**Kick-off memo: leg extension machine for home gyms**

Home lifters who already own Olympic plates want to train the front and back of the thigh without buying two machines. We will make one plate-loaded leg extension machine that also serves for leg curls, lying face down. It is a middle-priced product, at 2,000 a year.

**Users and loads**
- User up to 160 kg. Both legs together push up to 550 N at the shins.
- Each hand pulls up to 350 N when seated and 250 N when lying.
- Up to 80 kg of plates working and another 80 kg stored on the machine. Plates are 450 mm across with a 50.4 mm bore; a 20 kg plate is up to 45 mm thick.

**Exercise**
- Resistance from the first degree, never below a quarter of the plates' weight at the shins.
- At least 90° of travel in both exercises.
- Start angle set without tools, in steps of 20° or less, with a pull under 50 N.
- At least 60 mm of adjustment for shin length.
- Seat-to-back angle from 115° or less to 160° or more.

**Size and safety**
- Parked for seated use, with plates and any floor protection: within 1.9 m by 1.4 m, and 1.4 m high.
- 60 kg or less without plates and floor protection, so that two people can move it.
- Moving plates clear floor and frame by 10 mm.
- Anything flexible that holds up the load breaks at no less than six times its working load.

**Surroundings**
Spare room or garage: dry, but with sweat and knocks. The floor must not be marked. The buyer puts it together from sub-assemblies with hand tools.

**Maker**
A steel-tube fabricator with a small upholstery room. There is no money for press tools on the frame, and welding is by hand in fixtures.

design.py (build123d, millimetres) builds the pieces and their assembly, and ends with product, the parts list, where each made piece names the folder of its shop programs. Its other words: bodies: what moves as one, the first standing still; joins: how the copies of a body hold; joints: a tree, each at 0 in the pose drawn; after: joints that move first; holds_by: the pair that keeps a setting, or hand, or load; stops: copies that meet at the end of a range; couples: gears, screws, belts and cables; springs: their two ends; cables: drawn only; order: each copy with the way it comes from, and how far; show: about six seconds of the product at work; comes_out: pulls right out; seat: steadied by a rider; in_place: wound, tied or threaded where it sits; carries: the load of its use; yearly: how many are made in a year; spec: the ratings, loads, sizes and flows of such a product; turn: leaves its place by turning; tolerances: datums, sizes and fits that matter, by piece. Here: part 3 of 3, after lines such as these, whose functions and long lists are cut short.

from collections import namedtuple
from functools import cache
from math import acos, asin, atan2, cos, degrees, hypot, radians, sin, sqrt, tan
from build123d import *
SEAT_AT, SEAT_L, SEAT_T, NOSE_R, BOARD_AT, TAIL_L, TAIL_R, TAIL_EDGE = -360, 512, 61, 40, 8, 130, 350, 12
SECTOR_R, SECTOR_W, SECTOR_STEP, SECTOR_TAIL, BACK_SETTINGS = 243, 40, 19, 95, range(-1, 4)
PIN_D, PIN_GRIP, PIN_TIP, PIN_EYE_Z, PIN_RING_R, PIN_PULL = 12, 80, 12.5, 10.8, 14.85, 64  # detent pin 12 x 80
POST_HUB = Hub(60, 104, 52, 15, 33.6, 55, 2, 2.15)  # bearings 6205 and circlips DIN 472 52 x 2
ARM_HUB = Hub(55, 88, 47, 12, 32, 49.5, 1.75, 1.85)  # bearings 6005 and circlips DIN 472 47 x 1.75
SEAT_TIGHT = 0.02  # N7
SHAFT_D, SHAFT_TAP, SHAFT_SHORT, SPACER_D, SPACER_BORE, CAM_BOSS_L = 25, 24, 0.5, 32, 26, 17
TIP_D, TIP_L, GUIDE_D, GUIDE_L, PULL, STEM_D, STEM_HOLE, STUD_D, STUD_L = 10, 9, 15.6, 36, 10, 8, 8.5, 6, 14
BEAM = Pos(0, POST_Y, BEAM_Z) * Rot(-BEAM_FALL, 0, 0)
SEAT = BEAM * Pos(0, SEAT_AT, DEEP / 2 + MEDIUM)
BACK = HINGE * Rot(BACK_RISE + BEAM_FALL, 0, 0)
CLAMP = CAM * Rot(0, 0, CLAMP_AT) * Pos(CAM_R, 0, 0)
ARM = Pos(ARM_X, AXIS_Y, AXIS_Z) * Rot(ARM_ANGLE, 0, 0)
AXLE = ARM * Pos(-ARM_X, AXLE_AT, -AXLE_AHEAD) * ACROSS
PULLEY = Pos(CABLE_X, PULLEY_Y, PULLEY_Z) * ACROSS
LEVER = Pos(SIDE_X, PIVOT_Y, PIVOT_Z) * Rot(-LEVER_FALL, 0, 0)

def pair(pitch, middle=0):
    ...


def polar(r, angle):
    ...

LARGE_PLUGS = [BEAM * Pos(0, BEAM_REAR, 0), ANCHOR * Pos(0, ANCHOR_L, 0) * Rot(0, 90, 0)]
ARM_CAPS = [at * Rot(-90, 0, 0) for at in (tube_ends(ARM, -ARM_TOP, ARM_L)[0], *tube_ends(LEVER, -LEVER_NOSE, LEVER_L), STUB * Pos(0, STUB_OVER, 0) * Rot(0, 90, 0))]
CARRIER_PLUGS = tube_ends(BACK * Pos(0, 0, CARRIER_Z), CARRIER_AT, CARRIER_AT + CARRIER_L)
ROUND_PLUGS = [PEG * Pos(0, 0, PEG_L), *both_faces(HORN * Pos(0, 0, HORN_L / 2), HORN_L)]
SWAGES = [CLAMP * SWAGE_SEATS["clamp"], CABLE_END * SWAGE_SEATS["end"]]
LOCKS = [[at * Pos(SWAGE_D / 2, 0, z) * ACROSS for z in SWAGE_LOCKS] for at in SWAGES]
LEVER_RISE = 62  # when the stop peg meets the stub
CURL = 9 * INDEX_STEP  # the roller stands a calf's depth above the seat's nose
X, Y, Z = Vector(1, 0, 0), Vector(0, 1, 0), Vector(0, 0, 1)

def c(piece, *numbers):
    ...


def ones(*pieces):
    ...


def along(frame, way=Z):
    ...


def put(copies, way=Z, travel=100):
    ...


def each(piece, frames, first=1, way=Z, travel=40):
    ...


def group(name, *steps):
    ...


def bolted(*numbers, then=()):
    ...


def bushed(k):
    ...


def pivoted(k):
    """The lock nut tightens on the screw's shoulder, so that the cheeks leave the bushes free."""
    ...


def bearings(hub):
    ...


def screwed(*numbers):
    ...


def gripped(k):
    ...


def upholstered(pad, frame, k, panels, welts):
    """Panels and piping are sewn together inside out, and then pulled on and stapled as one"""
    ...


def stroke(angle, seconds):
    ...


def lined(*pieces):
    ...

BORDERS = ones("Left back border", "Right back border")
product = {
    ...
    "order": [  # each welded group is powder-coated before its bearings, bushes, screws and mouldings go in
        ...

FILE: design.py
        group("side frame", put("Side rail-1"), put("Flange-3", Y), put(ones("Cam post", "Rest post")), put("Brace-1", X), put("Post hub-1"), put(ones("Stub", "Lever clevis"), Y), put("Rest plate-1"),
              put("Gusset-1", -X), put("Gusset-2", X), *each("Arm cap", ARM_CAPS[3:], 4), put("Pulley sleeve-1", X), *lined("Rest post"), *bearings("Post"), put("Foot cap-6", -Y), put("Bumper-1"), *screwed(10)),
        group("cam", put("Index disc-1"), put("Track flange-1", -X), put("Track flange-2", X), put("Cable clamp-1", along(CLAMP, X)), put(ones("Stop peg", "Rest peg", "Cam boss"), -X), put("Buffer-1", -X)),
        group("arm", put("Arm-1"), put(ones("Arm hub", "Pin housing"), X), *each("Arm cap", ARM_CAPS[:1]), *bearings("Arm"), put("Liner-1", along(ARM, Y), 110), put("Spring-1", -X), put("Plunger-1", -X, 120), put("Knob-1", X)),
        group("roller", put("Slider-1"), put("Axle-1", -along(ARM)), put("Roller stop-1", X, 520), put("Axle plug-1", X), put("Axle end plug-1", -X), put("Slider plug-1", along(ARM, Y))),
        group("cable end", put("Cable end-1"), put("Cable stop-2", along(SWAGES[1]), 70), *each("Cable end screw", LOCKS[1])),
        group("roller pad", put("Roller foam-1"), put("Roller cover-1", X, 540), {"put": c("Drawcord", 1, 2), "in_place": "threaded"}),

        group("lever", put("Lever-1"), put(ones("Pivot sleeve", "Horn"), -X), put("Anchor-1"), *each("Arm cap", ARM_CAPS[1:3], 2), *lined("Anchor"), put("Plate stop-1", -X, 260), *bushed(1), *each("Large plug", LARGE_PLUGS[1:], 2, Y), *each("Round plug", ROUND_PLUGS[1:], 2)),
        group("carrier", put("Carrier-1"), put("Hinge ear-1", -X), put("Hinge ear-2", X), put("Pivot sleeve-2", X), put("Sector-1", -along(BACK)), put(c("Pad strip", 3, 4), along(BACK)), *bushed(2), *each("Carrier plug", CARRIER_PLUGS, way=Y, travel=20)),
        group("left handle", put("Handle mount-1"), put("Left handle-1", X), *gripped(1)),
        group("right handle", put("Handle mount-2"), put("Right handle-1", -X), *gripped(2)),
        group("handlebar", put("Handle mount-3"), put("Handlebar-1", -Z), *gripped(3), *gripped(4)),
        upholstered("Seat", SEAT, 0, [{**put("Seat cover-1", along(SEAT, -Y), 600), "turn": {"at": (SEAT * Pos(0, 0, SEAT_T - NOSE_R)).position, "axis": X, "angle": 11}},
                                      put(ones("Left seat panel", "Right seat panel"), along(SEAT))], ones("Left seat piping", "Right seat piping")),
        upholstered("Back", BACK, 1, [put(panel, along(BACK)) for panel in [*BORDERS, "Back cover-1"]], ones("Back piping", "Back welt")),
        put("Mat-1"), put("@front stabiliser"), put("@bench frame"), *bolted(1, 2), put("@rear stabiliser", Y), *bolted(3, 4), put("@floor tie", -X), *bolted(5, 6), put("@cross tie", -X), *bolted(7, 8),
        put("@side frame", -Y), *bolted(9, 10, 14, 15),
        put("@lever", along(LEVER)), *pivoted(1), put("Anchor spacer-1", X), put("@cable end", X), *bolted(13),
        put("Shaft-1", X, 120), put("End washer-1", -X), put("End screw-1", -X), put("@cam", X, 110), put("Cable stop-1", along(SWAGES[0])), *each("Clamp screw", LOCKS[0], travel=20),
        put("@arm", X, 90), put("End washer-2", X), put("End screw-2", X),
        put(ones("Pulley hub", "Pulley wheel"), X), put("Pulley guard-1", X), put("Pivot washer-4", X), put("Pulley bolt-1", X, 125), put("Pivot washer-3", -X), put("Pivot nut-3", -X),
        put("@roller", along(ARM, Y), 192), put(ones("Reach pin", "Reach pin ring"), X, 70), put("Inner disc-1", X, 520), put("@roller pad", X, 520), put("Outer disc-1", X), *screwed(9),
        {"put": ["@carrier"], "turn": {"at": BACK.position, "axis": X, "angle": 29}, "from": along(BEAM), "travel": 110}, *pivoted(2), put(ones("Back pin", "Back pin ring"), X, 110),
        put("@left handle", X), {"put": ["@right handle"], "path": [-15 * X, along(BEAM, 145 * Y), 300 * Z]}, *bolted(11, 12, then=[-90 * Z, -400 * Y]), put("@handlebar", -Z, 60), *bolted(16, 17),
        put("@Seat", along(SEAT)), *screwed(1, 2, 3, 4), put("@Back", along(BACK)), *screwed(5, 6, 7, 8),
        put("Weight plate-1", Z, 230), put("Weight plate-2", -X, 250), put("Collar-1", -X, 220),
    ],
    "show": [
        stroke(100, 1.3), stroke(0, 1.1),
        {"move": {"index pin": PULL, "back pin": PIN_PULL}, "seconds": 0.4}, {"move": {"start angle": CURL, "backrest": -3 * SECTOR_STEP}, "seconds": 1.1},
        {"move": {"index pin": 0, "back pin": 0}, "seconds": 0.4}, stroke(90, 1.1), stroke(0, 1),
    ],
    "carries": [{"on": ["Seat cover-1"], "newtons": 1780}, {"on": ["Horn-1"], "newtons": 980}],
    "seat": "Seat cover-1",
    "tolerances": {
        **{name: {"features": [{"at": [0, 0, z], "d": hub.bearing - SEAT_TIGHT, "size": [-0.014, 0.011]} for z in pair(hub.length - hub.width)]} for name, hub in (("Post hub", POST_HUB), ("Arm hub", ARM_HUB))},
        "Shaft": {"features": [{"at": [SHAFT_D / 2, 0, 0], "size": "h6"}]},
    },
    "spec": {
        "work": [{"drive": "lift", "by": "foot", "out": "lever", "travel": LEVER_RISE}],
        "loads": [{"on": "Axle-1", "newtons": 650, "way": -along(ARM), "at": AXLE.position},  # both legs, on the seat's centre line, with 100 kg on the horn
                  # the cable's two runs on the pulley; in use cam and lever balance them within the side frame
                  {"on": "Stub-1", "newtons": 2780, "way": (0, *polar(1, -75)), "at": PULLEY.position}, {"on": "Back cover-1", "newtons": 700, "way": -along(BACK)},
                  {"on": "Seat grip-1", "newtons": 400, "way": Z}, {"on": "Bar grip-1", "newtons": 300, "way": -Y}, {"on": "Peg ring-1", "newtons": 980, "way": -Z}],
    },
}
